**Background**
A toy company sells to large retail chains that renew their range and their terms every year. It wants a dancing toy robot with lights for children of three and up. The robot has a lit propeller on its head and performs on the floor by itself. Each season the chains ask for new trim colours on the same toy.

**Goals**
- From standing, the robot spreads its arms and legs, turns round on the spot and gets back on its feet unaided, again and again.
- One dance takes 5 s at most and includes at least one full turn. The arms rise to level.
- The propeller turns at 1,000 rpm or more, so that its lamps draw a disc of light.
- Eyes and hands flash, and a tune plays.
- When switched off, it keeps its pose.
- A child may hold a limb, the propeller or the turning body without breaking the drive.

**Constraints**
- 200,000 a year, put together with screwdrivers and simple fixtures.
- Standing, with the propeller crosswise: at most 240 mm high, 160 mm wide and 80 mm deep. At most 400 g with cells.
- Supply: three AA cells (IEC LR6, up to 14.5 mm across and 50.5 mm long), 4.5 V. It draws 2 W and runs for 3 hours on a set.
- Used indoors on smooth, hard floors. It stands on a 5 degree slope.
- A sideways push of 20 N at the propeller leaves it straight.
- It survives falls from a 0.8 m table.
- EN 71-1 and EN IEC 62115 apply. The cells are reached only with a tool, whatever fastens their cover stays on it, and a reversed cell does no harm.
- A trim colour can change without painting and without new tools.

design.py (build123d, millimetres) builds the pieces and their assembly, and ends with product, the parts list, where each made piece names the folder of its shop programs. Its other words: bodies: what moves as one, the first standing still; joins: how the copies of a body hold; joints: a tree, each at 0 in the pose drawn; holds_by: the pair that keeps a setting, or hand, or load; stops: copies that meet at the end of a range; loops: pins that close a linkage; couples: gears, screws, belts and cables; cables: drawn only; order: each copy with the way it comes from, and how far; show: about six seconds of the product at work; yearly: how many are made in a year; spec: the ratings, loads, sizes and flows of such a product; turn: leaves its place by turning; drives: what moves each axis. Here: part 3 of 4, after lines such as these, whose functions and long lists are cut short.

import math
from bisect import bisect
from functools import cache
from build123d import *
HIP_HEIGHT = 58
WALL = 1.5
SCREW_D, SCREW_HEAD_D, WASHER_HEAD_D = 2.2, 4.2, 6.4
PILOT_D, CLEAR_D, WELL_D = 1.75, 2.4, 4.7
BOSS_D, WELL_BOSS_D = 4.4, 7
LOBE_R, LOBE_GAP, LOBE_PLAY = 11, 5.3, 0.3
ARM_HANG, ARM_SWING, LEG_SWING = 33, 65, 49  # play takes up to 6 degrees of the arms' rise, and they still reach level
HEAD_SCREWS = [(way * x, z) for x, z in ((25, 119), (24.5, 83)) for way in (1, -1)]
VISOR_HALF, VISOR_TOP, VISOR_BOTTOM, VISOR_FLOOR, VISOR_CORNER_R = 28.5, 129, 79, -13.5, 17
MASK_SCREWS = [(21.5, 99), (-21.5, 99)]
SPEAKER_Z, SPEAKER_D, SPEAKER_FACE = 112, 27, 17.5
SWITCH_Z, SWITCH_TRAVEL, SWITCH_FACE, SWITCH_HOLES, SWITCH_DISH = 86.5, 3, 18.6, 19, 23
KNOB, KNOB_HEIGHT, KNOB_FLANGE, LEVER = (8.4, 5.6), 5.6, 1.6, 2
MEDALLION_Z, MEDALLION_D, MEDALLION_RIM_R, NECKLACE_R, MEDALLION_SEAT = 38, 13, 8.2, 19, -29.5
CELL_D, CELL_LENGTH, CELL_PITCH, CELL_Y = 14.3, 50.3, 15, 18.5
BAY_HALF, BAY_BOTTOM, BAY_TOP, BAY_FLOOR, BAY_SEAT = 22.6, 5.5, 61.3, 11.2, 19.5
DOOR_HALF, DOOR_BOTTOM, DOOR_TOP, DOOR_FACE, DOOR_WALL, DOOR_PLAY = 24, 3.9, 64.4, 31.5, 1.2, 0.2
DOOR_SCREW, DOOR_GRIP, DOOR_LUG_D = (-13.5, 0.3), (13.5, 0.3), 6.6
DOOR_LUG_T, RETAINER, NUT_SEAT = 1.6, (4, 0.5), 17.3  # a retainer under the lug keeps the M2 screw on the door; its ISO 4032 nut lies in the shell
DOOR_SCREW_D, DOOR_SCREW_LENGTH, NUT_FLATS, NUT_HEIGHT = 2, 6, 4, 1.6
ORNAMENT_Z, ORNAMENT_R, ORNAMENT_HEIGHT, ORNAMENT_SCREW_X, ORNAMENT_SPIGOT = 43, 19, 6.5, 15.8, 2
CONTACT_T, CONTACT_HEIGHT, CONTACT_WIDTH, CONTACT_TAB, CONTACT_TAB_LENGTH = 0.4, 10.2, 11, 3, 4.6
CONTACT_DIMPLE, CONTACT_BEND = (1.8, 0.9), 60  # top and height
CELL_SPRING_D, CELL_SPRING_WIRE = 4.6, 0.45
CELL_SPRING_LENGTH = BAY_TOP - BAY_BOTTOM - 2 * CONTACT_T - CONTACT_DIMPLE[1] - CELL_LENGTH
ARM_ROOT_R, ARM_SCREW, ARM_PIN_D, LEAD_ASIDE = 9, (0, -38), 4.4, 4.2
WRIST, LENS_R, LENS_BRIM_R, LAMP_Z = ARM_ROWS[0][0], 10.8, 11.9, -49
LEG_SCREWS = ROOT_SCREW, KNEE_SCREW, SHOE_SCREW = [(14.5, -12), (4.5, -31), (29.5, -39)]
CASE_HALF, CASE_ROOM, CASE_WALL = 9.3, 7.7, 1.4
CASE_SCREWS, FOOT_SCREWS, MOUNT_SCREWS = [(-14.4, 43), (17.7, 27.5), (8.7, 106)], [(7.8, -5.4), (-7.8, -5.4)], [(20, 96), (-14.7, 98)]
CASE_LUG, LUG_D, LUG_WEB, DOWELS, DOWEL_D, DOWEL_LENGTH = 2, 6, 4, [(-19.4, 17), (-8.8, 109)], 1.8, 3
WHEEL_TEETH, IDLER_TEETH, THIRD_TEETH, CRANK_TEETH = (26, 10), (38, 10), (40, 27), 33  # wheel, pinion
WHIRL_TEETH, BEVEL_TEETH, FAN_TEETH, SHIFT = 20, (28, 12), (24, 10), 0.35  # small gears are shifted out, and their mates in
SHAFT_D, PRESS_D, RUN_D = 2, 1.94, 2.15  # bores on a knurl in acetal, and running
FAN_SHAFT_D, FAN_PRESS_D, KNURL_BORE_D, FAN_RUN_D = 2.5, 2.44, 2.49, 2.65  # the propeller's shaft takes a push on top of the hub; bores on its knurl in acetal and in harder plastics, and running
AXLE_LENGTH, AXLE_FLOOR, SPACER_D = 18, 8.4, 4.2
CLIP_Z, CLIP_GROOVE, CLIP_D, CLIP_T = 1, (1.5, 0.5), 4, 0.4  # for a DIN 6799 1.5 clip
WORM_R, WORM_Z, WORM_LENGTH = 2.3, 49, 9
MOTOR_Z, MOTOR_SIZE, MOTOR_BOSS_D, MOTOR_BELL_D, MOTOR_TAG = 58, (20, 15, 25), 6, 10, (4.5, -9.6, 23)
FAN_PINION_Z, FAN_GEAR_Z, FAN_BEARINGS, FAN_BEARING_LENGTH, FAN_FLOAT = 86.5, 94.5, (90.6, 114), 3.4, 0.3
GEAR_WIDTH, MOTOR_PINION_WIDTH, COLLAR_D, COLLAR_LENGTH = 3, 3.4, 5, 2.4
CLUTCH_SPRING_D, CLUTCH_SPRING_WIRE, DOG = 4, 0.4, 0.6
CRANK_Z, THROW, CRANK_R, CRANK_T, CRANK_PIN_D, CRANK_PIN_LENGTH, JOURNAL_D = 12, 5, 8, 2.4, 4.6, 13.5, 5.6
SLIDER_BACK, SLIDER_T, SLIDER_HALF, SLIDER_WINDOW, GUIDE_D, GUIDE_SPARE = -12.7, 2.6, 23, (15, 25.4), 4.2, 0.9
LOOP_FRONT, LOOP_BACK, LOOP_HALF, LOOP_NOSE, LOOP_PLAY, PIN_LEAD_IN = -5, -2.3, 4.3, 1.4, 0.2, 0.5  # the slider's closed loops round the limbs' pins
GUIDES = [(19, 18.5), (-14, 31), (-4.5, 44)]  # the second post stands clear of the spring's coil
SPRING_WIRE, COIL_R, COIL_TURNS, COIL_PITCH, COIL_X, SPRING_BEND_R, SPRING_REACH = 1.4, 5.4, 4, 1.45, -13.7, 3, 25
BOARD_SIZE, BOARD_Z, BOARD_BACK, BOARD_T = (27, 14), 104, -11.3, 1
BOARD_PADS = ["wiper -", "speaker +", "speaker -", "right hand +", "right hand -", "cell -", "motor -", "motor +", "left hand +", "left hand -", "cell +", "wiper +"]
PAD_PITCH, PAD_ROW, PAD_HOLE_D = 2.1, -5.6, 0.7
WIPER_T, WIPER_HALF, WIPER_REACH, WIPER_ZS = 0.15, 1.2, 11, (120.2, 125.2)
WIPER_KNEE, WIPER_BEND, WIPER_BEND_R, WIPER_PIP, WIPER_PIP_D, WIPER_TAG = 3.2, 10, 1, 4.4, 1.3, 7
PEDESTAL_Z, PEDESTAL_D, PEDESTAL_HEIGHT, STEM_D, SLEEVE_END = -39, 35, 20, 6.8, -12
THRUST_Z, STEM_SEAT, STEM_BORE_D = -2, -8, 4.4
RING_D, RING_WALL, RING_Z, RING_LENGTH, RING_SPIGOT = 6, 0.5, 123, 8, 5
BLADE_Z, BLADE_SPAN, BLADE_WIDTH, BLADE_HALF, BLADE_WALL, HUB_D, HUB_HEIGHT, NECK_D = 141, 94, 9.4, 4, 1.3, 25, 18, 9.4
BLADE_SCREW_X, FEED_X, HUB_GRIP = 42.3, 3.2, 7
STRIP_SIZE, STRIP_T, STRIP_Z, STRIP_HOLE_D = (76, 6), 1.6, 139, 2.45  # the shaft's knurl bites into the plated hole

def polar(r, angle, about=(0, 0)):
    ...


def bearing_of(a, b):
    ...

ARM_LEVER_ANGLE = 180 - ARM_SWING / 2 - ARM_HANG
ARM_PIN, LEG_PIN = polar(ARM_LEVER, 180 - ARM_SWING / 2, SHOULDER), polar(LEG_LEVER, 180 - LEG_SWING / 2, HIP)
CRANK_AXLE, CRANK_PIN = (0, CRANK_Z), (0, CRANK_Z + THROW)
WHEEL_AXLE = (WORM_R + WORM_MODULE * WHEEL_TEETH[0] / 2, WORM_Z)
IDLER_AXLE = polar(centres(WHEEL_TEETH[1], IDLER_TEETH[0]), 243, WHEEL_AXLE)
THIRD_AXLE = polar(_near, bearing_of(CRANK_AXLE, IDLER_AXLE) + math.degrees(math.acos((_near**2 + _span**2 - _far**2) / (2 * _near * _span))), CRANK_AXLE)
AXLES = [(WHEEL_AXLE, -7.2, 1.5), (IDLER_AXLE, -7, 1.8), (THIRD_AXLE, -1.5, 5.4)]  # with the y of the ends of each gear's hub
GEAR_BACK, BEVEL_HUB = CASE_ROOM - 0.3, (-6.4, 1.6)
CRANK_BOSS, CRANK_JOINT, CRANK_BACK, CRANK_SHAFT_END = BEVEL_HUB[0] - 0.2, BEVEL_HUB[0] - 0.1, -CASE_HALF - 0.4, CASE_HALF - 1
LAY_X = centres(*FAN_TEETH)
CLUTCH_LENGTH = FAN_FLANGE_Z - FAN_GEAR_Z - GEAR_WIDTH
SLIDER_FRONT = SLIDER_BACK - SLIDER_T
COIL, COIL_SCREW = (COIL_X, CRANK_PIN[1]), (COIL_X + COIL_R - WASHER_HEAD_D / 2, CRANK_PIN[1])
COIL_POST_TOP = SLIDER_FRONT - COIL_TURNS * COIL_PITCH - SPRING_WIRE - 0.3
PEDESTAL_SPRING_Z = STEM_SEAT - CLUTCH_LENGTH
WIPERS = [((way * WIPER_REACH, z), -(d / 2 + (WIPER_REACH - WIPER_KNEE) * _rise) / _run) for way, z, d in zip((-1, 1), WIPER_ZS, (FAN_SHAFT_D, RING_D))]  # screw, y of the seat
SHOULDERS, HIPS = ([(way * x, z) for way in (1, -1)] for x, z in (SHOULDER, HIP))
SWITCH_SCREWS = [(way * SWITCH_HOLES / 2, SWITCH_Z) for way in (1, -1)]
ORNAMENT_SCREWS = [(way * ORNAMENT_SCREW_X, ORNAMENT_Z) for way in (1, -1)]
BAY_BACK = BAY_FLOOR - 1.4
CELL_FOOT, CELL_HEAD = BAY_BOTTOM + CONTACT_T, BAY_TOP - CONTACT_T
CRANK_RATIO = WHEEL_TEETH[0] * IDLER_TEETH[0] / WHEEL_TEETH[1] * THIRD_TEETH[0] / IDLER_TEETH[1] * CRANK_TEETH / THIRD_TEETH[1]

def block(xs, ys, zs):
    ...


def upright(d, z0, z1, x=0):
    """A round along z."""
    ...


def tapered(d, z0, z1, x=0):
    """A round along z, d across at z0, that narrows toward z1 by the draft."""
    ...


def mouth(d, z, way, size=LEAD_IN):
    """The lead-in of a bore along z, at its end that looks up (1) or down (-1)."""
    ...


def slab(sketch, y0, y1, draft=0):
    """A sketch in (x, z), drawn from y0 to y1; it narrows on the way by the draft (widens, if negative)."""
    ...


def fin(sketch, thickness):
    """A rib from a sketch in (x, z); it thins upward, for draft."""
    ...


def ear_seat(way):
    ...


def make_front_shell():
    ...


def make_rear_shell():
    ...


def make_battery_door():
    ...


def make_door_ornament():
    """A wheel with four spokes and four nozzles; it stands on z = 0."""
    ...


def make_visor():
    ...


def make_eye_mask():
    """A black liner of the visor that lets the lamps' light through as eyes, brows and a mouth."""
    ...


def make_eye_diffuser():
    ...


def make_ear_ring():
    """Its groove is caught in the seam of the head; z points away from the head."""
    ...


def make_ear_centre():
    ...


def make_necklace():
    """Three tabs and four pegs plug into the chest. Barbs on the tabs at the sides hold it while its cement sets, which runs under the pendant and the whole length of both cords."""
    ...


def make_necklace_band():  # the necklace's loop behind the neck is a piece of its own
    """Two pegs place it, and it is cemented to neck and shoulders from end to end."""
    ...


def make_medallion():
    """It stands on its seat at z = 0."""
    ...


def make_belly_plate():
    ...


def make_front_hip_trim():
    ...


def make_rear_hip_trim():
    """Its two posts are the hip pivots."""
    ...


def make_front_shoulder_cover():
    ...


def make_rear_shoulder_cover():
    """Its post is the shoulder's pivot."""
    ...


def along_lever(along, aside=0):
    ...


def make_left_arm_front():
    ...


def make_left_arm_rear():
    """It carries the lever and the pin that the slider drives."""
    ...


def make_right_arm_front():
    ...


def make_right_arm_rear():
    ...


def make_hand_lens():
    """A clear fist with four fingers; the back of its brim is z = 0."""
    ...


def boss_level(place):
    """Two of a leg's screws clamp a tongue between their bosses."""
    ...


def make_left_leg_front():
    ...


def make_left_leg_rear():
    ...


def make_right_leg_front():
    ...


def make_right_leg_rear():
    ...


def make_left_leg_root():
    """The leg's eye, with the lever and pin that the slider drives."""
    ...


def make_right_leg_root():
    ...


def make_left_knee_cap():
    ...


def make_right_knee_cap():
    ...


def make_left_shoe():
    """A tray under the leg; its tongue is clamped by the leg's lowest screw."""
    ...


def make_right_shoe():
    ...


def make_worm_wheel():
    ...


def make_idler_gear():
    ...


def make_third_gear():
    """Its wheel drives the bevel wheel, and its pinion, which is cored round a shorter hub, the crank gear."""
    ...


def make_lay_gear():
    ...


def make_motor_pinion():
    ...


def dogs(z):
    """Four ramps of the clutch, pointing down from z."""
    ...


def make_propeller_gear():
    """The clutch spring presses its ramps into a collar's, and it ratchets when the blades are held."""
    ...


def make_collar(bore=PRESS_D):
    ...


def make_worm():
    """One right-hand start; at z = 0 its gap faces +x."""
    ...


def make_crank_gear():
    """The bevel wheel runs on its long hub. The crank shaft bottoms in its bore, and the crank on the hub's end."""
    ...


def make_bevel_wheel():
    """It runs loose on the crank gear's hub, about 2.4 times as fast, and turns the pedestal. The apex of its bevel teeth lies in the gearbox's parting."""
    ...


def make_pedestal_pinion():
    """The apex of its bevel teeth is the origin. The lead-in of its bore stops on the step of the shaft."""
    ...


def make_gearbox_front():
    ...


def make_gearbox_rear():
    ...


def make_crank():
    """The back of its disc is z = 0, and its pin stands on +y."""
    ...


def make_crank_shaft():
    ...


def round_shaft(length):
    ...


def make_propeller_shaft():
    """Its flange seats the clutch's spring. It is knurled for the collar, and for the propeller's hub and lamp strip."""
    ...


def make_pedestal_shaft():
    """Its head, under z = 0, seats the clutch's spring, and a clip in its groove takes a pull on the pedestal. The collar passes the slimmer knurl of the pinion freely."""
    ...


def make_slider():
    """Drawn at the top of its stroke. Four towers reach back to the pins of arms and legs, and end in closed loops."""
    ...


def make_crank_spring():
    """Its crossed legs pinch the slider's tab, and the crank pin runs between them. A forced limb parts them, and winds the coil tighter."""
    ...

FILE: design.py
def make_pedestal():
    """A hollow bell on a stem; its rim is z = 0. A spring in the stem presses its ramps into a collar's, and it ratchets when it is twisted."""
    rim, top, seat, stem = PEDESTAL_D / 2, THRUST_Z - COLLAR_LENGTH - PEDESTAL_Z, STEM_SEAT - PEDESTAL_Z, STEM_D / 2
    bell = [(rim - 2, 1.6), (rim - 4.4, 11), (7.6, PEDESTAL_HEIGHT)]
    inside = [(rim - 3.3, 0), (rim - 5.8, 10.6), (6.7, PEDESTAL_HEIGHT - WALL)]
    with BuildPart() as pedestal:
        with BuildSketch(Plane.XZ):
            with BuildLine():
                Polyline(inside[0], (rim, 0), (rim - 0.2, 1.2), bell[0])
                ThreePointArc(*bell)
                Polyline(bell[-1], (stem + 0.17, PEDESTAL_HEIGHT + 0.5), (stem, top), (0, top), (0, seat), (STEM_BORE_D / 2, seat), (STEM_BORE_D / 2 + 0.13, PEDESTAL_HEIGHT - WALL), inside[-1])
                ThreePointArc(*inside)
            make_face()
        revolve(axis=Axis.Z)
        add(dogs(-top).rotate(Axis.X, 180))
        Hole(RUN_D / 2)
        with BuildSketch(mode=Mode.PRIVATE) as flute:
            Polygon((rim - 3, 1), (rim - 1.3, 1), (rim - 4.1, 11.6), (rim - 5.3, 11.6), align=None)
        with PolarLocations(0, 10, start_angle=18):
            add(fin(flute.sketch, 1.7))
    return pedestal.part


# ---------------------------------------------------------------- propeller: z = 0 is the seam between base and cap

def blade_outline(grow=0):
    with BuildSketch() as sketch:
        SlotOverall(BLADE_SPAN + 2 * grow, BLADE_WIDTH + 2 * grow)
        Circle(HUB_D / 2 + grow)
        RectangleRounded(12 + 2 * grow, HUB_D + 6 + 2 * grow, 2.5 + grow)
    return sketch.sketch


def tray(sketch, height, draft=2):
    """A drafted extrusion from z = 0, up or down."""
    return slab(sketch, 0, -height, draft).rotate(Axis.X, -90)


def make_propeller_base():
    floor = BLADE_WALL - BLADE_HALF
    neck_end, strip = RING_Z + RING_LENGTH - BLADE_Z, STRIP_Z - BLADE_Z
    with BuildPart() as base:
        add(tray(blade_outline(), -BLADE_HALF))
        add(tray(blade_outline(-BLADE_WALL), floor), mode=Mode.SUBTRACT)
        add(tapered(NECK_D, floor, neck_end))
        add(tapered(RING_D - 2 * RING_WALL - 0.03, neck_end, neck_end - RING_SPIGOT))
        # rests for the lamp strip
        add([block((x - 0.5, x + 0.5), (-2.5, 2.5), (floor, strip)) for x in (-34, -16, 16, 34)])
        for way in (1, -1):
            add(upright(WELL_BOSS_D, -BLADE_HALF - 2.6, -BLADE_HALF + 0.2, way * BLADE_SCREW_X))
            add([upright(WELL_D, -10, -BLADE_HALF, way * BLADE_SCREW_X), upright(CLEAR_D, -10, 0, way * BLADE_SCREW_X)], mode=Mode.SUBTRACT)
        add(upright(KNURL_BORE_D, -30, 0), mode=Mode.SUBTRACT)
        add([tapered(FAN_SHAFT_D + 0.4, neck_end - RING_SPIGOT, floor - HUB_GRIP), mouth(KNURL_BORE_D, floor - HUB_GRIP, -1, 0.14), tapered(1.4, neck_end, 0, FEED_X)], mode=Mode.SUBTRACT)
    return base.part


def hub_dome(grow=0):
    r, height = HUB_D / 2 - 0.4 + grow, HUB_HEIGHT + grow
    with BuildPart() as body:
        with BuildSketch(Plane.XZ):
            with BuildLine():
                Polyline((0, height), (0, 0), (r, 0), (r - 0.3, 7))
                Bezier((r - 0.3, 7), (r - 0.6, height - 3.5), (6.5, height), (0, height))
            make_face()
        revolve(axis=Axis.Z, revolution_arc=360)
    return body.part.rotate(Axis.Z, 45)


def hood(grow=0):
    """The short cross arm over the hub."""
    with BuildPart() as body:
        with BuildSketch():
            RectangleRounded(11.4 + 2 * grow, HUB_D + 5.4 + 2 * grow, 2.6 + grow)
        extrude(amount=HUB_HEIGHT - 2.5 + grow, taper=1)
        fillet(body.faces().sort_by(Axis.Z)[-1].edges(), 2 + grow)
    return body.part

def make_propeller_cap():
    with BuildPart() as cap:
        add(tray(blade_outline(), BLADE_HALF))
        add([hub_dome(), hood()])
        with BuildSketch(mode=Mode.PRIVATE) as rib:
            with BuildLine():
                Polyline((7, HUB_HEIGHT - 1.9), (7, 12), (10, BLADE_HALF - 1), (HUB_D / 2 - 0.2, BLADE_HALF - 1))
                ThreePointArc((HUB_D / 2 - 0.2, BLADE_HALF - 1), (11.5, 11), (7, HUB_HEIGHT - 1.9))
            make_face()
        add([fin(rib.sketch, 1.3).rotate(Axis.Z, way + angle) for way in (0, 180) for angle in (-39, -26, -13, 0, 13, 26, 39)])
        add([tray(blade_outline(-BLADE_WALL - 0.1), BLADE_HALF - BLADE_WALL), hub_dome(-BLADE_WALL), hood(-BLADE_WALL)], mode=Mode.SUBTRACT)
        for way in (1, -1):
            x = way * BLADE_SCREW_X
            add(tapered(BOSS_D + 0.15, BLADE_HALF - BLADE_WALL + 0.3, BLADE_WALL - BLADE_HALF, x))
            add(tapered(PILOT_D + 0.05, BLADE_WALL - BLADE_HALF, BLADE_HALF - 1, x), mode=Mode.SUBTRACT)
    return cap.part


def tube(outer, wall, length):
    with BuildPart() as part:
        Cylinder(outer / 2, length, align=(Align.CENTER, Align.CENTER, Align.MIN))
        Hole(outer / 2 - wall)
    return part.part


def make_slip_ring():
    return tube(RING_D, RING_WALL, RING_LENGTH)


def make_clutch_spring():
    return tube(CLUTCH_SPRING_D, CLUTCH_SPRING_WIRE, CLUTCH_LENGTH)


# ---------------------------------------------------------------- electrics

def make_cell_spring():
    return tube(CELL_SPRING_D, CELL_SPRING_WIRE, CELL_SPRING_LENGTH)


def contact_outline(width, tab_x=0):
    """A cell contact as it lies in the strip: the plate's foot is y = 0, and its tab points to -y."""
    w, left, right = width / 2, tab_x - CONTACT_TAB / 2, tab_x + CONTACT_TAB / 2
    return [(left, -CONTACT_TAB_LENGTH, 0.6), (right, -CONTACT_TAB_LENGTH, 0.6), (right, 0, 0), (w, 0, 0.5), (w, CONTACT_HEIGHT, 1.5), (-w, CONTACT_HEIGHT, 1.5), (-w, 0, 0.5), (left, 0, 0)]


def stamping(outline, thickness, holes=()):
    """A flat piece from corners (x, y, radius) and holes (x, y, d)."""
    with BuildPart() as part:
        with BuildSketch() as sketch:
            Polygon(*[corner[:2] for corner in outline], align=None)
            for x, y, radius in outline:
                if radius:
                    fillet(sketch.vertices().sort_by_distance((x, y, 0))[0], radius)
            for x, y, d in holes:
                with Locations((x, y)):
                    Circle(d / 2, mode=Mode.SUBTRACT)
        extrude(amount=thickness)
    return part.part


TERMINAL = contact_outline(CONTACT_WIDTH), CONTACT_T, [(0, 1.5 - CONTACT_TAB_LENGTH, 0.9)]
BRIDGE = contact_outline(CONTACT_WIDTH + CELL_PITCH, -CELL_PITCH / 2), CONTACT_T, []
TERMINAL_CELLS, BRIDGE_CELLS = [0], [-CELL_PITCH / 2, CELL_PITCH / 2]
_wiper_side = [(-WIPER_TAG - 1.6, 1.7, 0.6), (-2.4, 1.7, 0), (-2.4, 2.4, 0.6), (2.4, 2.4, 0.8), (2.4, WIPER_HALF, 0), (WIPER_REACH + 2, WIPER_HALF, 0.6)]
WIPER = [(x, -y, r) for x, y, r in _wiper_side] + _wiper_side[::-1], WIPER_T, [(0, 0, SCREW_D + 0.1), (-WIPER_PIP, 0, WIPER_PIP_D), (-WIPER_TAG, 0, 1)]


def bent(flat, thickness, line, out, radius, angle):
    """A flat piece whose part beyond a line is bent down. The point line lies in the middle of the bend, and out points beyond it."""
    out, arc = Vector(out), math.radians(angle) * (radius + thickness / 2)
    start = Plane(Vector(line) - out * arc / 2, z_dir=out)
    axis = Axis(start.origin - (0, 0, radius), Vector(0, 0, 1).cross(out))
    with BuildPart() as piece:
        add(flat)
        split(bisect_by=start, keep=Keep.BOTTOM)
        revolve(piece.faces().sort_by(Axis(start.origin, out))[-1], axis, angle)
        add(flat.split(start.offset(arc)).moved(Pos(-out * arc)).rotate(axis, angle))
    return piece.part


def contact_blank(outline, places):
    """A cell contact before it is fitted. Each cell has a dimple: the plus pip bears on it, or it centres the spring."""
    top, height = CONTACT_DIMPLE
    dimple = turned((0, 0), (top / 2 + height, 0), (top / 2, -height), (0, -height))
    with BuildPart() as contact:
        add(stamping(*outline))
        for z, mode in ((0, Mode.ADD), (CONTACT_T, Mode.SUBTRACT)):
            with Locations(*[(x, CELL_Y - BAY_FLOOR, z) for x in places]):
                add(dimple, mode=mode)
    return contact.part


def tab_bent_over(blank):
    """A contact as it is set: its tab has passed the bay's floor and is bent aside behind it, short of flat, so that its lead's hole stays free."""
    return bent(blank, CONTACT_T, (0, BAY_BACK - BAY_FLOOR - 0.1, 0), (0, -1, 0), CONTACT_T, CONTACT_BEND)


def make_terminal_contact():
    return tab_bent_over(contact_blank(TERMINAL, TERMINAL_CELLS))


def make_bridge_contact():
    return tab_bent_over(contact_blank(BRIDGE, BRIDGE_CELLS))


def make_wiper():
    """As it lies on ring or shaft. Its arm is formed 6 degrees further, and so is pressed back by 0.8 mm, with 0.35 N."""
    return bent(stamping(*WIPER), WIPER_T, (WIPER_KNEE, 0, 0), (1, 0, 0), WIPER_BEND_R, WIPER_BEND)


def pad_x(name):
    return (BOARD_PADS.index(name) - (len(BOARD_PADS) - 1) / 2) * PAD_PITCH


def make_main_board():
    with BuildPart() as board:
        Box(*BOARD_SIZE, BOARD_T, align=(Align.CENTER, Align.CENTER, Align.MIN))
        Hole(CLEAR_D / 2)
        with Locations(*[(pad_x(name), PAD_ROW) for name in BOARD_PADS]):
            Hole(PAD_HOLE_D / 2)
    return board.part


def make_lamp_strip():
    with BuildPart() as board:
        Box(*STRIP_SIZE, STRIP_T, align=(Align.CENTER, Align.CENTER, Align.MIN))
        Hole(STRIP_HOLE_D / 2)
        with Locations((FEED_X, 0)):
            Hole(PAD_HOLE_D / 2)
    return board.part


def make_switch_slider():
    """Its flange rides on the switch, under z = 0, and its ribbed knob stands through the slot in the head."""
    with BuildPart() as slider:
        with BuildSketch():
            RectangleRounded(KNOB[0] + 2, KNOB[1] + 1.6, 1)
        extrude(amount=-KNOB_FLANGE)
        with BuildSketch():
            SlotOverall(*KNOB)
        extrude(amount=KNOB_HEIGHT, taper=1)
        fillet(slider.faces().sort_by(Axis.Z)[-1].edges(), 0.8)
        with Locations((0, 0, KNOB_HEIGHT)), GridLocations(1.6, 0, 3, 1):
            Box(0.8, 3.4, 1)
        add(block(*[(-LEVER / 2 + 0.02, LEVER / 2 - 0.02)] * 2, (-2, 4.2)), mode=Mode.SUBTRACT)
    return slider.part


# ---------------------------------------------------------------- bought parts

def turned(*profile):
    with BuildPart() as part:
        with BuildSketch(Plane.XZ):
            Polygon(*profile, align=None)
        revolve(axis=Axis.Z)
    return part.part


def make_screw(length, head_d=SCREW_HEAD_D):
    r, rim = SCREW_D / 2, SCREW_HEAD_D / 2
    washer = [(head_d / 2, 0), (head_d / 2, 0.5), (rim, 0.5)] if head_d > SCREW_HEAD_D else [(rim, 0)]
    with BuildPart() as screw:
        add(turned((0, -length), (0.2, -length), (r, 1.76 - length), (r, 0), *washer, (rim, 1.06), (1.4, 1.83), (0, 1.83)))
        with Locations((0, 0, 1.83)):
            Box(2.2, 0.5, 1.9, mode=Mode.SUBTRACT)
            Box(0.5, 2.2, 1.9, mode=Mode.SUBTRACT)
    return screw.part


def make_door_screw():
    r = DOOR_SCREW_D / 2
    with BuildPart() as screw:
        add(turned((0, -DOOR_SCREW_LENGTH), (r - 0.25, -DOOR_SCREW_LENGTH), (r, 0.25 - DOOR_SCREW_LENGTH), (r, 0), (2, 0), (2, 0.7), (1.2, 1.6), (0, 1.6)))
        with Locations((0, 0, 1.6)):
            Box(2, 0.5, 1.8, mode=Mode.SUBTRACT)
            Box(0.5, 2, 1.8, mode=Mode.SUBTRACT)
    return screw.part


def make_door_nut():
    with BuildPart() as nut:
        with BuildSketch():
            RegularPolygon(NUT_FLATS / 2, 6, major_radius=False)
        extrude(amount=NUT_HEIGHT)
        Hole(DOOR_SCREW_D / 2)
    return nut.part


def make_screw_retainer():
    """As it sits: its 1.7 mm bore is stretched over the thread."""
    outer, thickness = RETAINER
    return tube(outer, (outer - DOOR_SCREW_D) / 2, thickness)


def make_pedestal_clip():
    """Its mouth opens toward +x."""
    with BuildPart() as clip:
        with BuildSketch():
            Circle(CLIP_D / 2)
            Circle(CLIP_GROOVE[0] / 2, mode=Mode.SUBTRACT)
            Rectangle(CLIP_D, 1.28, align=(Align.MIN, Align.CENTER), mode=Mode.SUBTRACT)
        extrude(amount=CLIP_T)
    return clip.part


def make_cell():
    r = CELL_D / 2
    return turned((0, 0), (r - 0.4, 0), (r, 0.5), (r, 48.6), (r - 0.4, 49.1), (2.55, 49.1), (2.55, CELL_LENGTH), (0, CELL_LENGTH))


def make_hand_lamp():
    with BuildPart() as lamp:
        Cylinder(1.5, 5.16, align=(Align.CENTER, Align.CENTER, Align.MIN))
        fillet(lamp.faces().sort_by(Axis.Z)[-1].edges(), 1.4)
        Cylinder(1.9, 1, align=(Align.CENTER, Align.CENTER, Align.MIN))
        with GridLocations(2.5, 0, 2, 1):
            Box(0.5, 0.5, 4, align=(Align.CENTER, Align.CENTER, Align.MAX))
    return lamp.part


def make_motor_case():
    """130 size, with a shaft at each end; its lower face is z = 0."""
    width, flats, length = MOTOR_SIZE
    with BuildPart() as case:
        with BuildSketch():
            Circle(width / 2)
            Rectangle(width, flats, mode=Mode.INTERSECT)
        extrude(amount=length)
        add([upright(MOTOR_BOSS_D, -1.6, 0), upright(MOTOR_BELL_D, length, length + 2)])
        x, y, z = MOTOR_TAG
        add([block((way * x - 0.9, way * x + 0.9), (y, -7), (z - 0.2, z + 0.2)) for way in (1, -1)])
        Hole(SHAFT_D / 2 + 0.03)
    return case.part


def make_motor_shaft():
    return round_shaft(FAN_PINION_Z + MOTOR_PINION_WIDTH - WORM_Z + WORM_LENGTH / 2)


def make_speaker():
    """Its face is z = 0; the magnet points to +z."""
    r = SPEAKER_D / 2
    with BuildPart() as speaker:
        add(turned((0, 1), (r - 1.5, 0.6), (r - 1.5, 0), (r, 0), (r, 2.6), (r - 2, 3), (6.5, 3.6), (6.5, 6), (0, 6)))
        with Locations((0, -10, 3.4)):
            Box(9, 3, 1)
    return speaker.part


def make_switch_body():
    """The face of its mounting plate is z = 0."""
    with BuildPart() as body:
        Box(SWITCH_HOLES + 4, 7, 0.5, align=(Align.CENTER, Align.CENTER, Align.MAX))
        Box(13.6, 7, 5.5, align=(Align.CENTER, Align.CENTER, Align.MAX))
        with Locations((0, 0, -5.5)), GridLocations(4, 0, 3, 1):
            Box(0.5, 1.6, 2.4, align=(Align.CENTER, Align.CENTER, Align.MAX))
        with GridLocations(SWITCH_HOLES, 0, 2, 1):
            Hole(CLEAR_D / 2)
        Box(LEVER + SWITCH_TRAVEL, LEVER + 0.1, 2, align=(Align.CENTER, Align.CENTER, Align.MAX), mode=Mode.SUBTRACT)
    return body.part


def make_switch_lever():
    with BuildPart() as lever:
        with Locations((0, 0, -2)):
            Box(LEVER, LEVER, 7.4, align=(Align.CENTER, Align.CENTER, Align.MIN))
    return lever.part


# ---------------------------------------------------------------- places

BODY = Pos(0, 0, HIP_HEIGHT)


def forward(place, y, angle=0):
    """A piece with its z toward the front, turned by angle as seen from there."""
    return Pos(place[0], y, place[1]) * Rot(90, 0, 0) * Rot(0, 0, angle)


def backward(place, y, angle=0):
    return Pos(place[0], y, place[1]) * Rot(-90, 0, 0) * Rot(0, 0, -angle)


def meshed(angle, teeth, other, toward):
    """The turn of a gear of other teeth, whose mate stands at angle and sees it in the direction toward."""
    return toward + 180 + (toward - angle) * teeth / other + 180 / other


THIRD_TURN = meshed(0, CRANK_TEETH, THIRD_TEETH[1], bearing_of(CRANK_AXLE, THIRD_AXLE))
BEVEL_TURN = meshed(THIRD_TURN, THIRD_TEETH[0], WHIRL_TEETH, bearing_of(THIRD_AXLE, CRANK_AXLE))
PINION_TURN = (180 + BEVEL_TURN * BEVEL_TEETH[0]) / BEVEL_TEETH[1]
IDLER_TURN = meshed(THIRD_TURN, THIRD_TEETH[0], IDLER_TEETH[1], bearing_of(THIRD_AXLE, IDLER_AXLE))
WHEEL_TURN = meshed(IDLER_TURN, IDLER_TEETH[0], WHEEL_TEETH[1], bearing_of(IDLER_AXLE, WHEEL_AXLE))
WORM_TURN = (WHEEL_TURN - 180) * WHEEL_TEETH[0] % 360
LAY_TURN = meshed(0, FAN_TEETH[1], FAN_TEETH[0], 0)
FAN_TURN = meshed(LAY_TURN, FAN_TEETH[1], FAN_TEETH[0], 180)
ARMS = LEFT_ARM, RIGHT_ARM = [BODY * Pos(x, 0, z) * Rot(0, -math.copysign(ARM_HANG, x), 0) for x, z in SHOULDERS]
LEGS = LEFT_LEG, RIGHT_LEG = [BODY * Pos(x, 0, z) for x, z in HIPS]
COVERS = [BODY * Pos(x, 0, z) * Rot(0, 0 if x > 0 else 180, 0) for x, z in SHOULDERS]
BLADES = BODY * Pos(0, 0, BLADE_Z)
UPSIDE_DOWN = Rot(180, 0, 0)
BAY_ENDS = [BODY * Pos(0, BAY_FLOOR, z) * Rot(0, turn, 0) for z, turn in ((CELL_HEAD, 0), (CELL_FOOT, 180))]

if __name__ == "__main__":
    short_screw, screw, long_screw, foot_screw = (make_screw(length) for length in (5, 6.5, 9.5, 16))
    washer_screw = make_screw(6.5, WASHER_HEAD_D)
    ear_ring, ear_centre, front_cover, rear_cover = make_ear_ring(), make_ear_centre(), make_front_shoulder_cover(), make_rear_shoulder_cover()
    hand_lens, hand_lamp, axle, wiper = make_hand_lens(), make_hand_lamp(), round_shaft(AXLE_LENGTH), make_wiper()
    cell, cell_spring, clutch_spring, terminal, bridge = make_cell(), make_cell_spring(), make_clutch_spring(), make_terminal_contact(), make_bridge_contact()
    assembly = Compound(children=[
        BODY * make_rear_shell(),  # Rear shell-1
        BODY * make_front_shell(),  # Front shell-1
        BODY * make_battery_door(),  # Battery door-1
        BODY * backward((0, ORNAMENT_Z), DOOR_FACE) * make_door_ornament(),  # Door ornament-1
        BODY * make_visor(),  # Visor-1
        BODY * make_eye_mask(),  # Eye mask-1
        BODY * make_eye_diffuser(),  # Eye diffuser-1
        *[BODY * ear_seat(way) * ear_ring for way in (1, -1)],  # Ear ring
        *[BODY * ear_seat(way) * ear_centre for way in (1, -1)],  # Ear centre
        BODY * make_necklace(),  # Necklace-1
        BODY * make_necklace_band(),  # Necklace band-1
        BODY * forward((0, MEDALLION_Z), MEDALLION_SEAT) * make_medallion(),  # Medallion-1
        BODY * make_belly_plate(),  # Belly plate-1
        BODY * make_front_hip_trim(),  # Front hip trim-1
        BODY * make_rear_hip_trim(),  # Rear hip trim-1
        *[place * front_cover for place in COVERS],  # Front shoulder cover
        *[place * rear_cover for place in COVERS],  # Rear shoulder cover
        LEFT_ARM * make_left_arm_front(),  # Left arm front-1
        LEFT_ARM * make_left_arm_rear(),  # Left arm rear-1
        RIGHT_ARM * make_right_arm_front(),  # Right arm front-1
        RIGHT_ARM * make_right_arm_rear(),  # Right arm rear-1
        *[place * Pos(0, 0, WRIST + 2.8) * Rot(0, 0, turn) * UPSIDE_DOWN * hand_lens for place, turn in zip(ARMS, (0, 180))],  # Hand lens
        *[place * Pos(0, 0, LAMP_Z) * UPSIDE_DOWN * hand_lamp for place in ARMS],  # Hand lamp
        LEFT_LEG * make_left_leg_front(),  # Left leg front-1
        LEFT_LEG * make_left_leg_rear(),  # Left leg rear-1
        LEFT_LEG * make_left_leg_root(),  # Left leg root-1
        LEFT_LEG * make_left_knee_cap(),  # Left knee cap-1
        LEFT_LEG * make_left_shoe(),  # Left shoe-1
        RIGHT_LEG * make_right_leg_front(),  # Right leg front-1
        RIGHT_LEG * make_right_leg_rear(),  # Right leg rear-1
        RIGHT_LEG * make_right_leg_root(),  # Right leg root-1
        RIGHT_LEG * make_right_knee_cap(),  # Right knee cap-1
        RIGHT_LEG * make_right_shoe(),  # Right shoe-1
        BODY * make_gearbox_rear(),  # Gearbox rear-1
        BODY * make_gearbox_front(),  # Gearbox front-1
        BODY * Pos(0, 0, MOTOR_Z) * make_motor_case(),  # Motor-1
        BODY * Pos(0, 0, WORM_Z - WORM_LENGTH / 2) * make_motor_shaft(),  # Motor shaft-1
        BODY * Pos(0, 0, WORM_Z) * Rot(0, 0, WORM_TURN) * make_worm(),  # Worm-1
        BODY * Pos(0, 0, FAN_PINION_Z) * make_motor_pinion(),  # Motor pinion-1
        *[BODY * forward(place, AXLE_FLOOR) * axle for place, _, _ in AXLES],  # Gear axle
        BODY * forward(WHEEL_AXLE, AXLES[0][2], WHEEL_TURN) * make_worm_wheel(),  # Worm wheel-1
        BODY * backward(IDLER_AXLE, AXLES[1][1], IDLER_TURN) * make_idler_gear(),  # Idler gear-1
        BODY * backward(THIRD_AXLE, AXLES[2][1], THIRD_TURN) * make_third_gear(),  # Third gear-1
        BODY * backward(CRANK_AXLE, BEVEL_HUB[0], BEVEL_TURN) * make_bevel_wheel(),  # Bevel wheel-1
        BODY * forward(CRANK_AXLE, GEAR_BACK) * make_crank_gear(),  # Crank gear-1
        BODY * forward(CRANK_AXLE, CRANK_SHAFT_END) * make_crank_shaft(),  # Crank shaft-1
        BODY * forward(CRANK_AXLE, CRANK_BACK) * make_crank(),  # Crank-1
        BODY * make_slider(),  # Slider-1
        BODY * forward(COIL, SLIDER_FRONT - SPRING_WIRE / 2) * make_crank_spring(),  # Crank spring-1
        BODY * Pos(0, 0, PEDESTAL_Z) * make_pedestal(),  # Pedestal-1
        BODY * Pos(0, 0, PEDESTAL_SPRING_Z) * make_pedestal_shaft(),  # Pedestal shaft-1
        BODY * Pos(0, 0, CRANK_Z) * Rot(0, 0, PINION_TURN) * make_pedestal_pinion(),  # Pedestal pinion-1
        BODY * Pos(0, 0, CLIP_Z + CLIP_GROOVE[1] - CLIP_T) * make_pedestal_clip(),  # Pedestal clip-1
        BODY * Pos(LAY_X, 0, FAN_PINION_Z - 2.1) * round_shaft(16),  # Lay axle-1
        BODY * Pos(LAY_X, 0, FAN_PINION_Z) * Rot(0, 0, LAY_TURN) * make_lay_gear(),  # Lay gear-1
        BODY * Pos(0, 0, FAN_BEARINGS[0]) * make_propeller_shaft(),  # Propeller shaft-1
        BODY * Pos(0, 0, FAN_GEAR_Z) * Rot(0, 0, FAN_TURN) * make_propeller_gear(),  # Propeller gear-1
        BODY * Pos(0, 0, FAN_GEAR_Z - COLLAR_LENGTH) * Rot(0, 0, FAN_TURN) * make_collar(FAN_PRESS_D),  # Propeller collar-1
        BODY * Pos(0, 0, THRUST_Z) * UPSIDE_DOWN * make_collar(),  # Pedestal collar-1
        *[BODY * Pos(0, 0, z) * clutch_spring for z in (FAN_GEAR_Z + GEAR_WIDTH, PEDESTAL_SPRING_Z)],  # Clutch spring
        BODY * Pos(0, 0, RING_Z) * make_slip_ring(),  # Slip ring-1
        BLADES * make_propeller_base(),  # Propeller base-1
        BLADES * make_propeller_cap(),  # Propeller cap-1
        BODY * Pos(0, 0, STRIP_Z) * make_lamp_strip(),  # Lamp strip-1
        *[BODY * forward(place, y, 0 if place[0] < 0 else 180) * wiper for place, y in WIPERS],  # Wiper
        BODY * forward((0, BOARD_Z), BOARD_BACK) * make_main_board(),  # Main board-1
        BODY * forward((0, SPEAKER_Z), SPEAKER_FACE) * make_speaker(),  # Speaker-1
        BODY * backward((0, SWITCH_Z), SWITCH_FACE) * make_switch_body(),  # Switch-1
        BODY * backward((-SWITCH_TRAVEL / 2, SWITCH_Z), SWITCH_FACE) * make_switch_lever(),  # Switch lever-1
        BODY * backward((-SWITCH_TRAVEL / 2, SWITCH_Z), SWITCH_FACE + KNOB_FLANGE + 0.1) * make_switch_slider(),  # Switch slider-1
        *[end * Pos(CELL_PITCH, 0, 0) * terminal for end in BAY_ENDS],  # Terminal contact
        *[end * Pos(-CELL_PITCH / 2, 0, 0) * bridge for end in BAY_ENDS],  # Bridge contact
        *[BODY * Pos(x, CELL_Y, z) * cell_spring for x, z in ((-CELL_PITCH, CELL_FOOT), (0, CELL_HEAD - CELL_SPRING_LENGTH), (CELL_PITCH, CELL_FOOT))],  # Cell spring
        BODY * Pos(-CELL_PITCH, CELL_Y, CELL_FOOT + CELL_SPRING_LENGTH) * cell,  # Cell-1
        BODY * Pos(0, CELL_Y, CELL_HEAD - CELL_SPRING_LENGTH) * UPSIDE_DOWN * cell,  # Cell-2
        BODY * Pos(CELL_PITCH, CELL_Y, CELL_FOOT + CELL_SPRING_LENGTH) * cell,  # Cell-3
        *[BODY * backward(place, WALL) * long_screw for place in HEAD_SCREWS],  # Head screw
        *[BODY * backward(place, WALL - LOBE_GAP) * long_screw for place in SHOULDERS + HIPS],  # Pivot screw
        *[place * backward(ARM_SCREW, WALL) * long_screw for place in ARMS],  # Arm screw
        *[place * backward((way * x, z), boss_level((x, z)) + WALL) * long_screw for place, way in zip(LEGS, (1, -1)) for x, z in LEG_SCREWS],  # Leg screw
        *[BODY * forward(place, -CASE_LUG) * long_screw for place in CASE_SCREWS],  # Case screw
        *[BODY * forward(place, -CASE_LUG) * foot_screw for place in FOOT_SCREWS],  # Foot screw
        *[BODY * forward(place, CASE_HALF - WALL) * screw for place in MOUNT_SCREWS],  # Mount screw
        *[BODY * backward(place, VISOR_FLOOR + WALL) * screw for place in MASK_SCREWS],  # Mask screw
        *[BODY * forward(place, y - WIPER_T) * screw for place, y in WIPERS],  # Wiper screw
        *[BLADES * Pos(way * BLADE_SCREW_X, 0, -BLADE_HALF) * UPSIDE_DOWN * screw for way in (1, -1)],  # Blade screw
        BODY * forward((0, BOARD_Z), BOARD_BACK - BOARD_T) * screw,  # Board screw-1
        BODY * backward(DOOR_SCREW, BAY_SEAT + DOOR_LUG_T) * make_door_screw(),  # Door screw-1
        BODY * forward(DOOR_SCREW, BAY_SEAT) * make_screw_retainer(),  # Screw retainer-1
        BODY * forward(DOOR_SCREW, NUT_SEAT) * make_door_nut(),  # Door nut-1
        *[BODY * forward(place, DOOR_FACE - ORNAMENT_SPIGOT - DOOR_WALL) * screw for place in ORNAMENT_SCREWS],  # Ornament screw
        *[BODY * forward(place, SWITCH_FACE - 0.5) * short_screw for place in SWITCH_SCREWS],  # Switch screw
        *[BODY * forward(place, SLIDER_FRONT - 0.2) * washer_screw for place in GUIDES],  # Guide screw
        BODY * forward(COIL_SCREW, COIL_POST_TOP) * washer_screw,  # Spring screw-1
    ])


# ---------------------------------------------------------------- the product

WHITE, BLACK, GREEN, BLUE = "#f5f5f3 plastic", "#161618 plastic", "#96d41e plastic", "#1f66c0 plastic"
IVORY, CLEAR_BLUE = "#ece8dc plastic", "#1e8fe6 translucent plastic"
FROM_FRONT, FROM_BACK, FROM_ABOVE, FROM_BELOW = [0, -1, 0], [0, 1, 0], [0, 0, 1], [0, 0, -1]
MOTOR = "brushed motor 130 with a knurled shaft at each end, 4.5 V 0.3 A, 7000 rpm, 1 mN m"
SWITCH = "slide switch 1P2T 2 A 12 V with detents and two ears"
MOTOR_RPM, MOTOR_TORQUE, MOTOR_STALL, PROPELLER_SHARE = 7000, 0.001, 0.0043, 0.0002  # N m at the motor
GEAR_EFFICIENCY = 0.45 * 0.92**3 * 0.9  # the greased worm, three spur stages, and the worm's thrust on the motor's bush
CRANK_TORQUE, CRANK_STALL = ((torque - PROPELLER_SHARE) * CRANK_RATIO * GEAR_EFFICIENCY for torque in (MOTOR_TORQUE, MOTOR_STALL))


def made(material, finish, *names, **more):
    return {name: {"folder": name.lower().replace(" ", "_"), "material": material, "finish": finish, **more} for name in names}


def both(*names):
    return [f"{side} {name}" for side in ("Left", "Right") for name in names]


def copies(name, *numbers):
    return [f"{name}-{n}" for n in numbers]


def point(x, y, z, frame=BODY):
    return [round(v, 2) for v in (frame * Pos(x, y, z)).position]


def hinge(name, place, axis, **more):
    return {"name": name, "type": "hinge", "on": "body", "moves": name, "at": point(place[0], 0, place[1]), "axis": axis, **more}


def gearing(follows, drive, ratio, *between):
    return {"follows": follows, "drive": drive, "ratio": ratio, "between": list(between)}


def slot(body, place, y):
    return {"type": "slot", "between": ["slider", body], "at": point(place[0], y, place[1]), "axis": FROM_FRONT, "along": [1, 0, 0]}


def put(names, way=None, travel=40):
    names = [names] if isinstance(names, str) else names
    return {"put": names, "from": way, "travel": travel} if way else {"put": names}


def group(name, *steps):
    return {"group": name, "steps": list(steps)}


def wire(colour, *stops):
    """A 0.8 mm lead through stops (x, y, z, direction) on the body, or ready-made ones."""
    return {"d": 0.8, "finish": f"{colour} plastic", "through": [stop if isinstance(stop[0], str) else ["body", point(*stop[:3]), list(stop[3])] for stop in stops]}


def from_pad(name, x=None):
    """Out of a pad of the main board, down, and back behind the face's window."""
    start, z = pad_x(name), BOARD_Z + PAD_ROW
    stops = [(start, BOARD_BACK - BOARD_T, z, FROM_FRONT), (start, BOARD_BACK - 4, z - 3, FROM_BELOW)]
    return stops if x is None else stops + [(x, -10.6, 86.5, FROM_BELOW)]


TAB_HOLE = (BAY_BACK - 1.2, 1.1)  # where a lead meets the bent tab of a terminal: y, and the way in from the plate
LEAD_LOOP = [(16, -0.5, 58, FROM_BELOW), (16.8, 2.6, 50, FROM_BACK), (17.6, 5.8, 55, FROM_ABOVE), (20.4, 3.6, 59.5, (1, -0.8, 0))]  # slack for the arm's swing


def hand_lead(side, way, pole, colour):
    k = "+-".index(pole)
    frame, y = ARMS[way < 0], 0.6 + 1.1 * k
    def in_arm(place, depth, angle):
        ahead = polar(1, angle)
        heading = frame * Pos(way * ahead[0], 0, ahead[1])
        return [f"{side} arm", point(way * place[0], depth, place[1], frame), [round(v, 3) for v in heading.position - frame.position]]
    lamp_side = 2 * k - 1
    return wire(colour, *from_pad(f"{side} hand {pole}", way * (13.5 - 0.9 * k)), (way * 13.2, -6 + 1.3 * k, 79 - k, (0, 0.6, -1)), (way * 13, -2.2 + 1.3 * k, 70, FROM_BELOW),
                *[(way * (x + k), depth, z, (way * dx, dy, dz)) for x, depth, z, (dx, dy, dz) in LEAD_LOOP],
                in_arm(along_lever(8.6, LEAD_ASIDE), y, ARM_LEVER_ANGLE + 180), in_arm(polar(6.3, 178), y, 265), in_arm(polar(6.3, 230), y, 310), in_arm((-2.5, -13), y, 275),
                in_arm((lamp_side * 5.2, -36), y, 270), in_arm((lamp_side * 1.25, LAMP_Z + 3.8), 0, 270))


def arm_steps(side, n):
    return group(f"{side.lower()} arm", put(f"{side} arm rear-1"), put([f"Hand lamp-{n}", f"Hand lens-{n}"], FROM_FRONT, 30),
                 put(f"{side} arm front-1", FROM_FRONT, 30), put(f"Arm screw-{n}", FROM_BACK, 30))


def leg_steps(side, n):
    return group(f"{side.lower()} leg", put(f"{side} leg front-1"), put(f"{side} knee cap-1", FROM_FRONT, 20), put(f"{side} leg root-1", FROM_BACK, 20), put(f"{side} leg rear-1", FROM_BACK, 20),
                 put(copies("Leg screw", n, n + 1), FROM_BACK), put(f"{side} shoe-1", FROM_BELOW, 30), put(f"Leg screw-{n + 2}", FROM_BACK))


ON_BODY = {  # by their number of copies
    1: ["Rear shell", "Front shell", "Battery door", "Door ornament", "Visor", "Eye mask", "Eye diffuser", "Necklace", "Necklace band", "Medallion", "Belly plate", "Front hip trim", "Rear hip trim",
        "Gearbox rear", "Gearbox front", "Motor", "Lay axle", "Main board", "Speaker", "Switch", "Board screw", "Door screw", "Screw retainer", "Door nut"],
    2: ["Ear ring", "Ear centre", "Front shoulder cover", "Rear shoulder cover", "Wiper", "Terminal contact", "Bridge contact",
        "Foot screw", "Mount screw", "Mask screw", "Wiper screw", "Ornament screw", "Switch screw"],
    3: ["Gear axle", "Cell spring", "Cell", "Case screw", "Guide screw"],
    4: ["Head screw", "Pivot screw"],
}

product = {
    "name": "Dancing toy robot with lights",
    "yearly": 200000,
    "pieces": {
        **made("ABS", WHITE, "Rear shell", "Front shell", "Battery door", *both("arm front", "arm rear", "leg front", "leg rear")),
        **made("ABS", BLACK, "Front hip trim", "Rear hip trim", "Front shoulder cover", "Rear shoulder cover", *both("leg root", "knee cap", "shoe"), "Eye mask", "Pedestal", "Gearbox rear", "Gearbox front"),
        **made("ABS", GREEN, "Necklace", "Necklace band", "Ear centre", "Door ornament", "Switch slider"),
        **made("ABS", BLUE, "Belly plate", "Medallion", "Ear ring"),
        **made("PC", "smoked clear", "Visor"),
        **made("PC", "#3c78ff plastic", "Eye diffuser"),
        **made("PC", "clear", "Hand lens"),
        **made("PC", CLEAR_BLUE, "Propeller base", "Propeller cap"),

        **made("acetal (POM)", BLACK, "Slider", "Crank"),
        **made("acetal (POM)", IVORY, "Worm", "Motor pinion", "Idler gear", "Crank gear", "Bevel wheel", "Propeller collar", "Pedestal collar"),
        **made("PA6", IVORY, "Worm wheel", "Third gear", "Pedestal pinion", "Lay gear", "Propeller gear"),
        **made("mild steel S235", "zinc steel", "Crank shaft"),
        **made("cold-heading steel C10C", "zinc steel", "Pedestal shaft"),
        **made("stainless steel 304", "stainless steel", "Clutch spring"),
        **made("bolt steel 23MnB4", "nickel", "Propeller shaft"),
        **made("spring steel", "steel", "Crank spring"),
        **made("spring steel", "nickel", "Cell spring"),
        **made("brass C260", "brass", "Slip ring"),
        **made("steel DC01", "nickel", "Terminal contact", "Bridge contact", set=True),
        **made("phosphor bronze", "bronze", "Wiper", flexible=True),
        **made("FR4", "green", "Main board", "Lamp strip"),
        "Motor": {"bought": MOTOR, "finish": "zinc steel", "material": "steel", "grams": 16},
        "Motor shaft": {"bought": MOTOR, "finish": "steel", "material": "steel", "grams": 1.1},
        "Switch": {"bought": SWITCH, "finish": "zinc steel", "grams": 1},
        "Switch lever": {"bought": SWITCH, "finish": BLACK, "grams": 0.1},
        "Speaker": {"bought": "speaker 27 mm 8 ohm 0.25 W", "finish": BLACK, "grams": 4},
        "Hand lamp": {"bought": "LED 3", "finish": "red plastic"},
        "Cell": {"bought": "CELL AA"},
        "Gear axle": {"bought": f"ISO2338 2x{AXLE_LENGTH}"},
        "Pedestal clip": {"bought": "DIN6799 1.5"},
        "Door screw": {"bought": f"ISO7045 M2x{DOOR_SCREW_LENGTH}"},
        "Door nut": {"bought": "ISO4032 M2"},
        "Screw retainer": {"bought": "nylon retaining washer for M2, 4 x 1.7 x 0.5", "finish": IVORY, "material": "PA6", "grams": 0.01},
        "Lay axle": {"bought": "ISO2338 2x16"},
        **{f"{use} screw": {"bought": f"TAPPING 2.2x{length}"} for length, uses in (
            (5, ("Switch",)), (6.5, ("Ornament", "Mount", "Mask", "Wiper", "Blade", "Board")), (9.5, ("Head", "Pivot", "Arm", "Leg", "Case")), (16, ("Foot",))) for use in uses},
        **{f"{use} screw": {"bought": "washer-head tapping screw 2.2 x 6.5", "finish": "zinc steel", "material": "steel", "grams": 0.3,
                            "threads": [{"male": True, "d": SCREW_D, "pitch": -1, "from": [0, 0, 0], "to": [0, 0, -6.5]}]} for use in ("Guide", "Spring")},
    },
    "bodies": {
        "pedestal": ["Pedestal-1", "Pedestal shaft-1", "Pedestal pinion-1", "Pedestal clip-1", "Pedestal collar-1", "Clutch spring-2"],
        "body": [f"{name}-{n + 1}" for count, names in ON_BODY.items() for name in names for n in range(count)],
        "crank": ["Crank gear-1", "Crank shaft-1", "Crank-1"],
        "bevel wheel": ["Bevel wheel-1"], "third gear": ["Third gear-1"], "idler": ["Idler gear-1"], "worm wheel": ["Worm wheel-1"], "lay gear": ["Lay gear-1"],
        "motor": ["Motor shaft-1", "Worm-1", "Motor pinion-1"],
        "propeller": ["Propeller base-1", "Propeller cap-1", "Propeller shaft-1", "Propeller gear-1", "Clutch spring-1", "Slip ring-1", "Lamp strip-1", "Propeller collar-1", *copies("Blade screw", 1, 2)],
        "slider": ["Slider-1", "Crank spring-1", "Spring screw-1"],
        **{f"{side.lower()} arm": [f"{side} arm front-1", f"{side} arm rear-1", f"Hand lens-{n}", f"Hand lamp-{n}", f"Arm screw-{n}"] for side, n in (("Left", 1), ("Right", 2))},
        **{f"{side.lower()} leg": [*[f"{side} {name}-1" for name in ("leg front", "leg rear", "leg root", "knee cap", "shoe")], *copies("Leg screw", n, n + 1, n + 2)] for side, n in (("Left", 1), ("Right", 4))},
        "switch": ["Switch slider-1", "Switch lever-1"],
    },
    "joins": [
        *[[name, "Front shell-1", "glue"] for name in ("Visor-1", "Necklace-1", "Medallion-1", "Belly plate-1")], ["Necklace-1", "Front shell-1", "snap"],
        # the contacts' tabs are bent over behind the bay's floor, not upset
        *[[name, "Rear shell-1", "stake"] for name in copies("Terminal contact", 1, 2) + copies("Bridge contact", 1, 2)],
        ["Necklace band-1", "Rear shell-1", "glue"], ["Eye diffuser-1", "Eye mask-1", "glue"],
        *[[f"Ear centre-{n}", f"Ear ring-{n}", "glue"] for n in (1, 2)],
        *[[f"{side} knee cap-1", f"{side} leg front-1", "glue"] for side in ("Left", "Right")],
        *[[name, "Gearbox rear-1", "press"] for name in copies("Gear axle", 1, 2, 3)],
        *[[name, "Motor shaft-1", "press"] for name in ("Worm-1", "Motor pinion-1")],
        *[[name, "Crank shaft-1", "press"] for name in ("Crank gear-1", "Crank-1")],
        *[[name, "Pedestal shaft-1", "press"] for name in ("Pedestal collar-1", "Pedestal pinion-1")], ["Pedestal clip-1", "Pedestal shaft-1", "snap"],
        *[[name, "Propeller shaft-1", "press"] for name in ("Propeller base-1", "Lamp strip-1", "Propeller collar-1")],
        ["Slip ring-1", "Propeller base-1", "glue"], ["Door nut-1", "Rear shell-1", "press"], ["Screw retainer-1", "Door screw-1", "press"],
        ["Switch slider-1", "Switch lever-1", "press"], ["Speaker-1", "Rear shell-1", "glue"],
        *[[f"Cell spring-{n}", plate, "solder"] for n, plate in enumerate(("Terminal contact-2", "Bridge contact-1", "Bridge contact-2"), 1)],
    ],
    "joints": [
        # On its feet the body stands, and the pedestal spins in the air. As the legs spread, the body sinks 19 mm onto the pedestal and whirls on it.
        # The feet are clear for 98 degrees of the crank, or 85 with the legs' play; the pedestal turns 5.7 times as fast, so each pirouette is about 480 degrees.
        hinge("whirl", (0, THRUST_Z), FROM_ABOVE, on="pedestal", moves="body"),
        hinge("crank", CRANK_AXLE, FROM_FRONT), hinge("bevel wheel", CRANK_AXLE, FROM_FRONT),
        hinge("third gear", THIRD_AXLE, FROM_FRONT), hinge("idler", IDLER_AXLE, FROM_FRONT), hinge("worm wheel", WHEEL_AXLE, FROM_FRONT),
        hinge("motor", (0, MOTOR_Z), FROM_ABOVE), hinge("lay gear", (LAY_X, FAN_GEAR_Z), FROM_ABOVE),
        hinge("propeller", (0, FAN_BEARINGS[1]), FROM_ABOVE),
        {"name": "slider", "type": "slide", "on": "body", "moves": "slider", "at": point(0, SLIDER_BACK - SLIDER_T / 2, 30), "axis": FROM_BELOW, "range": [0, 2 * THROW]},
        hinge("left arm", SHOULDERS[0], FROM_FRONT, range=[0, ARM_SWING]), hinge("right arm", SHOULDERS[1], FROM_BACK, range=[0, ARM_SWING]),
        hinge("left leg", HIPS[0], FROM_FRONT, range=[0, LEG_SWING]), hinge("right leg", HIPS[1], FROM_BACK, range=[0, LEG_SWING]),
        {"name": "switch", "type": "slide", "on": "body", "moves": "switch", "at": point(0, SWITCH_FACE, SWITCH_Z), "axis": [1, 0, 0], "range": [0, SWITCH_TRAVEL], "holds_by": ["Switch lever-1", "Switch-1"]},
    ],
    "stops": [{"joint": "switch", "at": at, "between": ["Switch lever-1", "Switch-1"]} for at in (0, SWITCH_TRAVEL)],
    "loops": [slot("crank", CRANK_PIN, SLIDER_FRONT - SPRING_WIRE / 2),
              *[slot(f"{side} {limb}", (way * x, z), (LOOP_FRONT + LOOP_BACK) / 2) for side, way in (("left", 1), ("right", -1)) for limb, (x, z) in (("arm", ARM_PIN), ("leg", LEG_PIN))]],
    "couples": [
        gearing("third gear", "crank", -CRANK_TEETH / THIRD_TEETH[1], "Third gear-1", "Crank gear-1"),
        gearing("idler", "third gear", -THIRD_TEETH[0] / IDLER_TEETH[1], "Idler gear-1", "Third gear-1"),
        gearing("worm wheel", "idler", -IDLER_TEETH[0] / WHEEL_TEETH[1], "Worm wheel-1", "Idler gear-1"),
        gearing("motor", "worm wheel", WHEEL_TEETH[0], "Worm-1", "Worm wheel-1"),
        gearing("lay gear", "motor", -FAN_TEETH[1] / FAN_TEETH[0], "Lay gear-1", "Motor pinion-1"),
        gearing("propeller", "lay gear", -FAN_TEETH[1] / FAN_TEETH[0], "Propeller gear-1", "Lay gear-1"),
        gearing("bevel wheel", "third gear", -THIRD_TEETH[0] / WHIRL_TEETH, "Bevel wheel-1", "Third gear-1"),
        gearing("whirl", "bevel wheel", -BEVEL_TEETH[0] / BEVEL_TEETH[1], "Pedestal pinion-1", "Bevel wheel-1"),
    ],
    # One motor for all axes. The ratings are what is left for crank and pedestal once the propeller has its share; lifting the body takes up to 0.12 N m.
    "drives": [{"joint": "crank", "by": ["Motor-1", "Motor shaft-1"], "rated": round(CRANK_TORQUE, 3), "peak": round(CRANK_STALL, 2), "speed": round(6 * MOTOR_RPM / CRANK_RATIO)}],
    # One rail: three AA cells, 4.5 V, 0.45 A running and 1.1 A with the motor stalled. Its plus passes the slide switch, which stops everything, and the board's resettable fuse.
    # The motor hangs on that rail behind a second fuse, which holds its 0.3 A and trips at 0.75 A ("motor" pads).
    # The propeller's lamp strip hangs on it by the two greased wipers, the slip ring and the shaft ("wiper" pads).
    # Behind a series diode, the board's chip drives the speaker through a transistor ("speaker" pads), the two eye lamps on the board, and the hand lamps ("hand" pads).
    "cables": [
        wire("red", (CELL_PITCH, TAB_HOLE[0], CELL_HEAD - TAB_HOLE[1], (0, -1, 0.6)), (12.8, 4, 71, FROM_ABOVE), (12.8, 4.5, 77, (0, 0.3, 1)), (11.8, 10.4, 81, (-1, 0.6, 0.3)), (0, 11.3, SWITCH_Z - 0.6, FROM_ABOVE)),
        wire("red", *from_pad("cell +", 11), (14.8, -5, 81, FROM_BACK), (14.6, 6, 82, FROM_BACK), (9.5, 11.3, 84, (-1, 0, 0.4)), (4.2, 11.3, SWITCH_Z, (-1, 0, 0.4))),
        wire("white", *from_pad("cell -", -3), (-11, -10.6, 80, (-1, 0.3, -0.3)), (-13, 2, 74, (0, 0.6, -1)), (-19, 7, 56, (-0.2, 0, -1)), (-21, 7.5, 36, (-0.1, 0, -1)), (-24.5, 7.5, 14, FROM_BELOW),
             (-19, 6, 5.5, (1, 0, -0.3)), (-CELL_PITCH, TAB_HOLE[0], CELL_FOOT + TAB_HOLE[1], (0.2, 1, 0.6))),
        *[wire(colour, *from_pad(f"motor {pole}", x), (way * MOTOR_TAG[0], MOTOR_TAG[1] + 0.2, MOTOR_Z + MOTOR_TAG[2] + 0.2, (0.3 * way, 0.3, -1))) for pole, colour, way, x in (("-", "white", -1, -1), ("+", "yellow", 1, 4))],
        *[wire("blue", *from_pad(f"speaker {pole}"), (-14, -10, z, FROM_BACK), (-14, 7, z, FROM_BACK), (-8, 11.5, z + 4, (1, 0, 1)), (x, 13.6, SPEAKER_Z - 10, (0, 0.6, 1))) for pole, z, x in (("+", 92, -3), ("-", 90, 3))],
        *[wire(colour, *from_pad(f"wiper {pole}"), (way * 17, -15.3, 96, FROM_ABOVE), (way * 18, -8, 110, FROM_ABOVE), (x + way * WIPER_TAG, y - WIPER_T, z, (-0.3 * way, 0.5, 1)))
          for pole, colour, way, ((x, z), y) in zip("-+", ("yellow", "red"), (-1, 1), WIPERS)],
        *[hand_lead(side, way, pole, colour) for side, way in (("left", 1), ("right", -1)) for pole, colour in (("+", "red"), ("-", "green"))],
        # soldered to the ring's upper end before the ring is fitted, 3 mm clear of the wiper's track
        wire("red", ["propeller", point(FEED_X, 0, RING_Z + RING_LENGTH - 0.8), FROM_ABOVE], ["propeller", point(FEED_X, 0, STRIP_Z), FROM_ABOVE]),
    ],
    "order": [
        group("propeller", put("Propeller base-1"), put("Slip ring-1", FROM_BELOW, 10), put("Propeller shaft-1", FROM_BELOW, 20), put("Lamp strip-1", FROM_ABOVE, 10), put("Propeller cap-1", FROM_ABOVE, 10),
              put(copies("Blade screw", 1, 2), FROM_BELOW, 15), *[put(name, FROM_BELOW, 30) for name in ("Clutch spring-1", "Propeller gear-1", "Propeller collar-1")]),
        group("motor", put(["Motor-1", "Motor shaft-1"]), put("Worm-1", FROM_BELOW, 15), put("Motor pinion-1", FROM_ABOVE, 10)),
        group("lay shaft", put("Lay axle-1"), put("Lay gear-1", FROM_ABOVE, 20)),
        group("upper train", put("@motor"), put("@lay shaft", [1, 0, 0], 15), put("@propeller", [-1, 0, 0], 20)),
        group("pedestal", put("Pedestal-1"), put("Clutch spring-2", FROM_BELOW), put("Pedestal shaft-1", FROM_BELOW, 50), put("Pedestal collar-1", FROM_ABOVE, 15),
              put("Pedestal clip-1", [-1, 0, 0], 8), put("Pedestal pinion-1", FROM_ABOVE, 10)),
        group("crank gear", put("Crank gear-1"), put("Crank shaft-1", FROM_FRONT, 20)),
        group("gearbox", put("Gearbox rear-1"), put(copies("Gear axle", 1, 2, 3), FROM_FRONT, 25), put("@crank gear", FROM_FRONT, 25), put("Third gear-1", FROM_FRONT, 25), put("@pedestal", FROM_FRONT),
              put("Bevel wheel-1", FROM_FRONT, 25), put("@upper train", FROM_FRONT), *[put(name, FROM_FRONT, 25) for name in ("Worm wheel-1", "Idler gear-1")],
              put("Gearbox front-1", FROM_FRONT), put(copies("Case screw", 1, 2, 3), FROM_FRONT), put("Crank-1", FROM_FRONT, 20),
              put(copies("Wiper", 1, 2), FROM_FRONT, 20), put(copies("Wiper screw", 1, 2), FROM_FRONT, 25)),
        arm_steps("Left", 1), arm_steps("Right", 2), leg_steps("Left", 1), leg_steps("Right", 4),
        group("slider", put("Slider-1"), put("Crank spring-1", FROM_FRONT, 10), put("Spring screw-1", FROM_FRONT, 15)),
        *[group(f"ear {n}", put(f"Ear ring-{n}"), put(f"Ear centre-{n}", list(Plane(ear_seat(way)).z_dir), 10)) for n, way in ((1, 1), (2, -1))],
        *[group(f"contact {n}", put(plate), put(f"Cell spring-{n}", way, 10)) for n, plate, way in ((1, "Terminal contact-2", FROM_ABOVE), (2, "Bridge contact-1", FROM_BELOW), (3, "Bridge contact-2", FROM_ABOVE))],
        group("switch", put(["Switch-1", "Switch lever-1"]), put("Switch slider-1", FROM_BACK, 10)),
        group("eyes", put("Eye mask-1"), put("Eye diffuser-1", FROM_BACK, 25)),
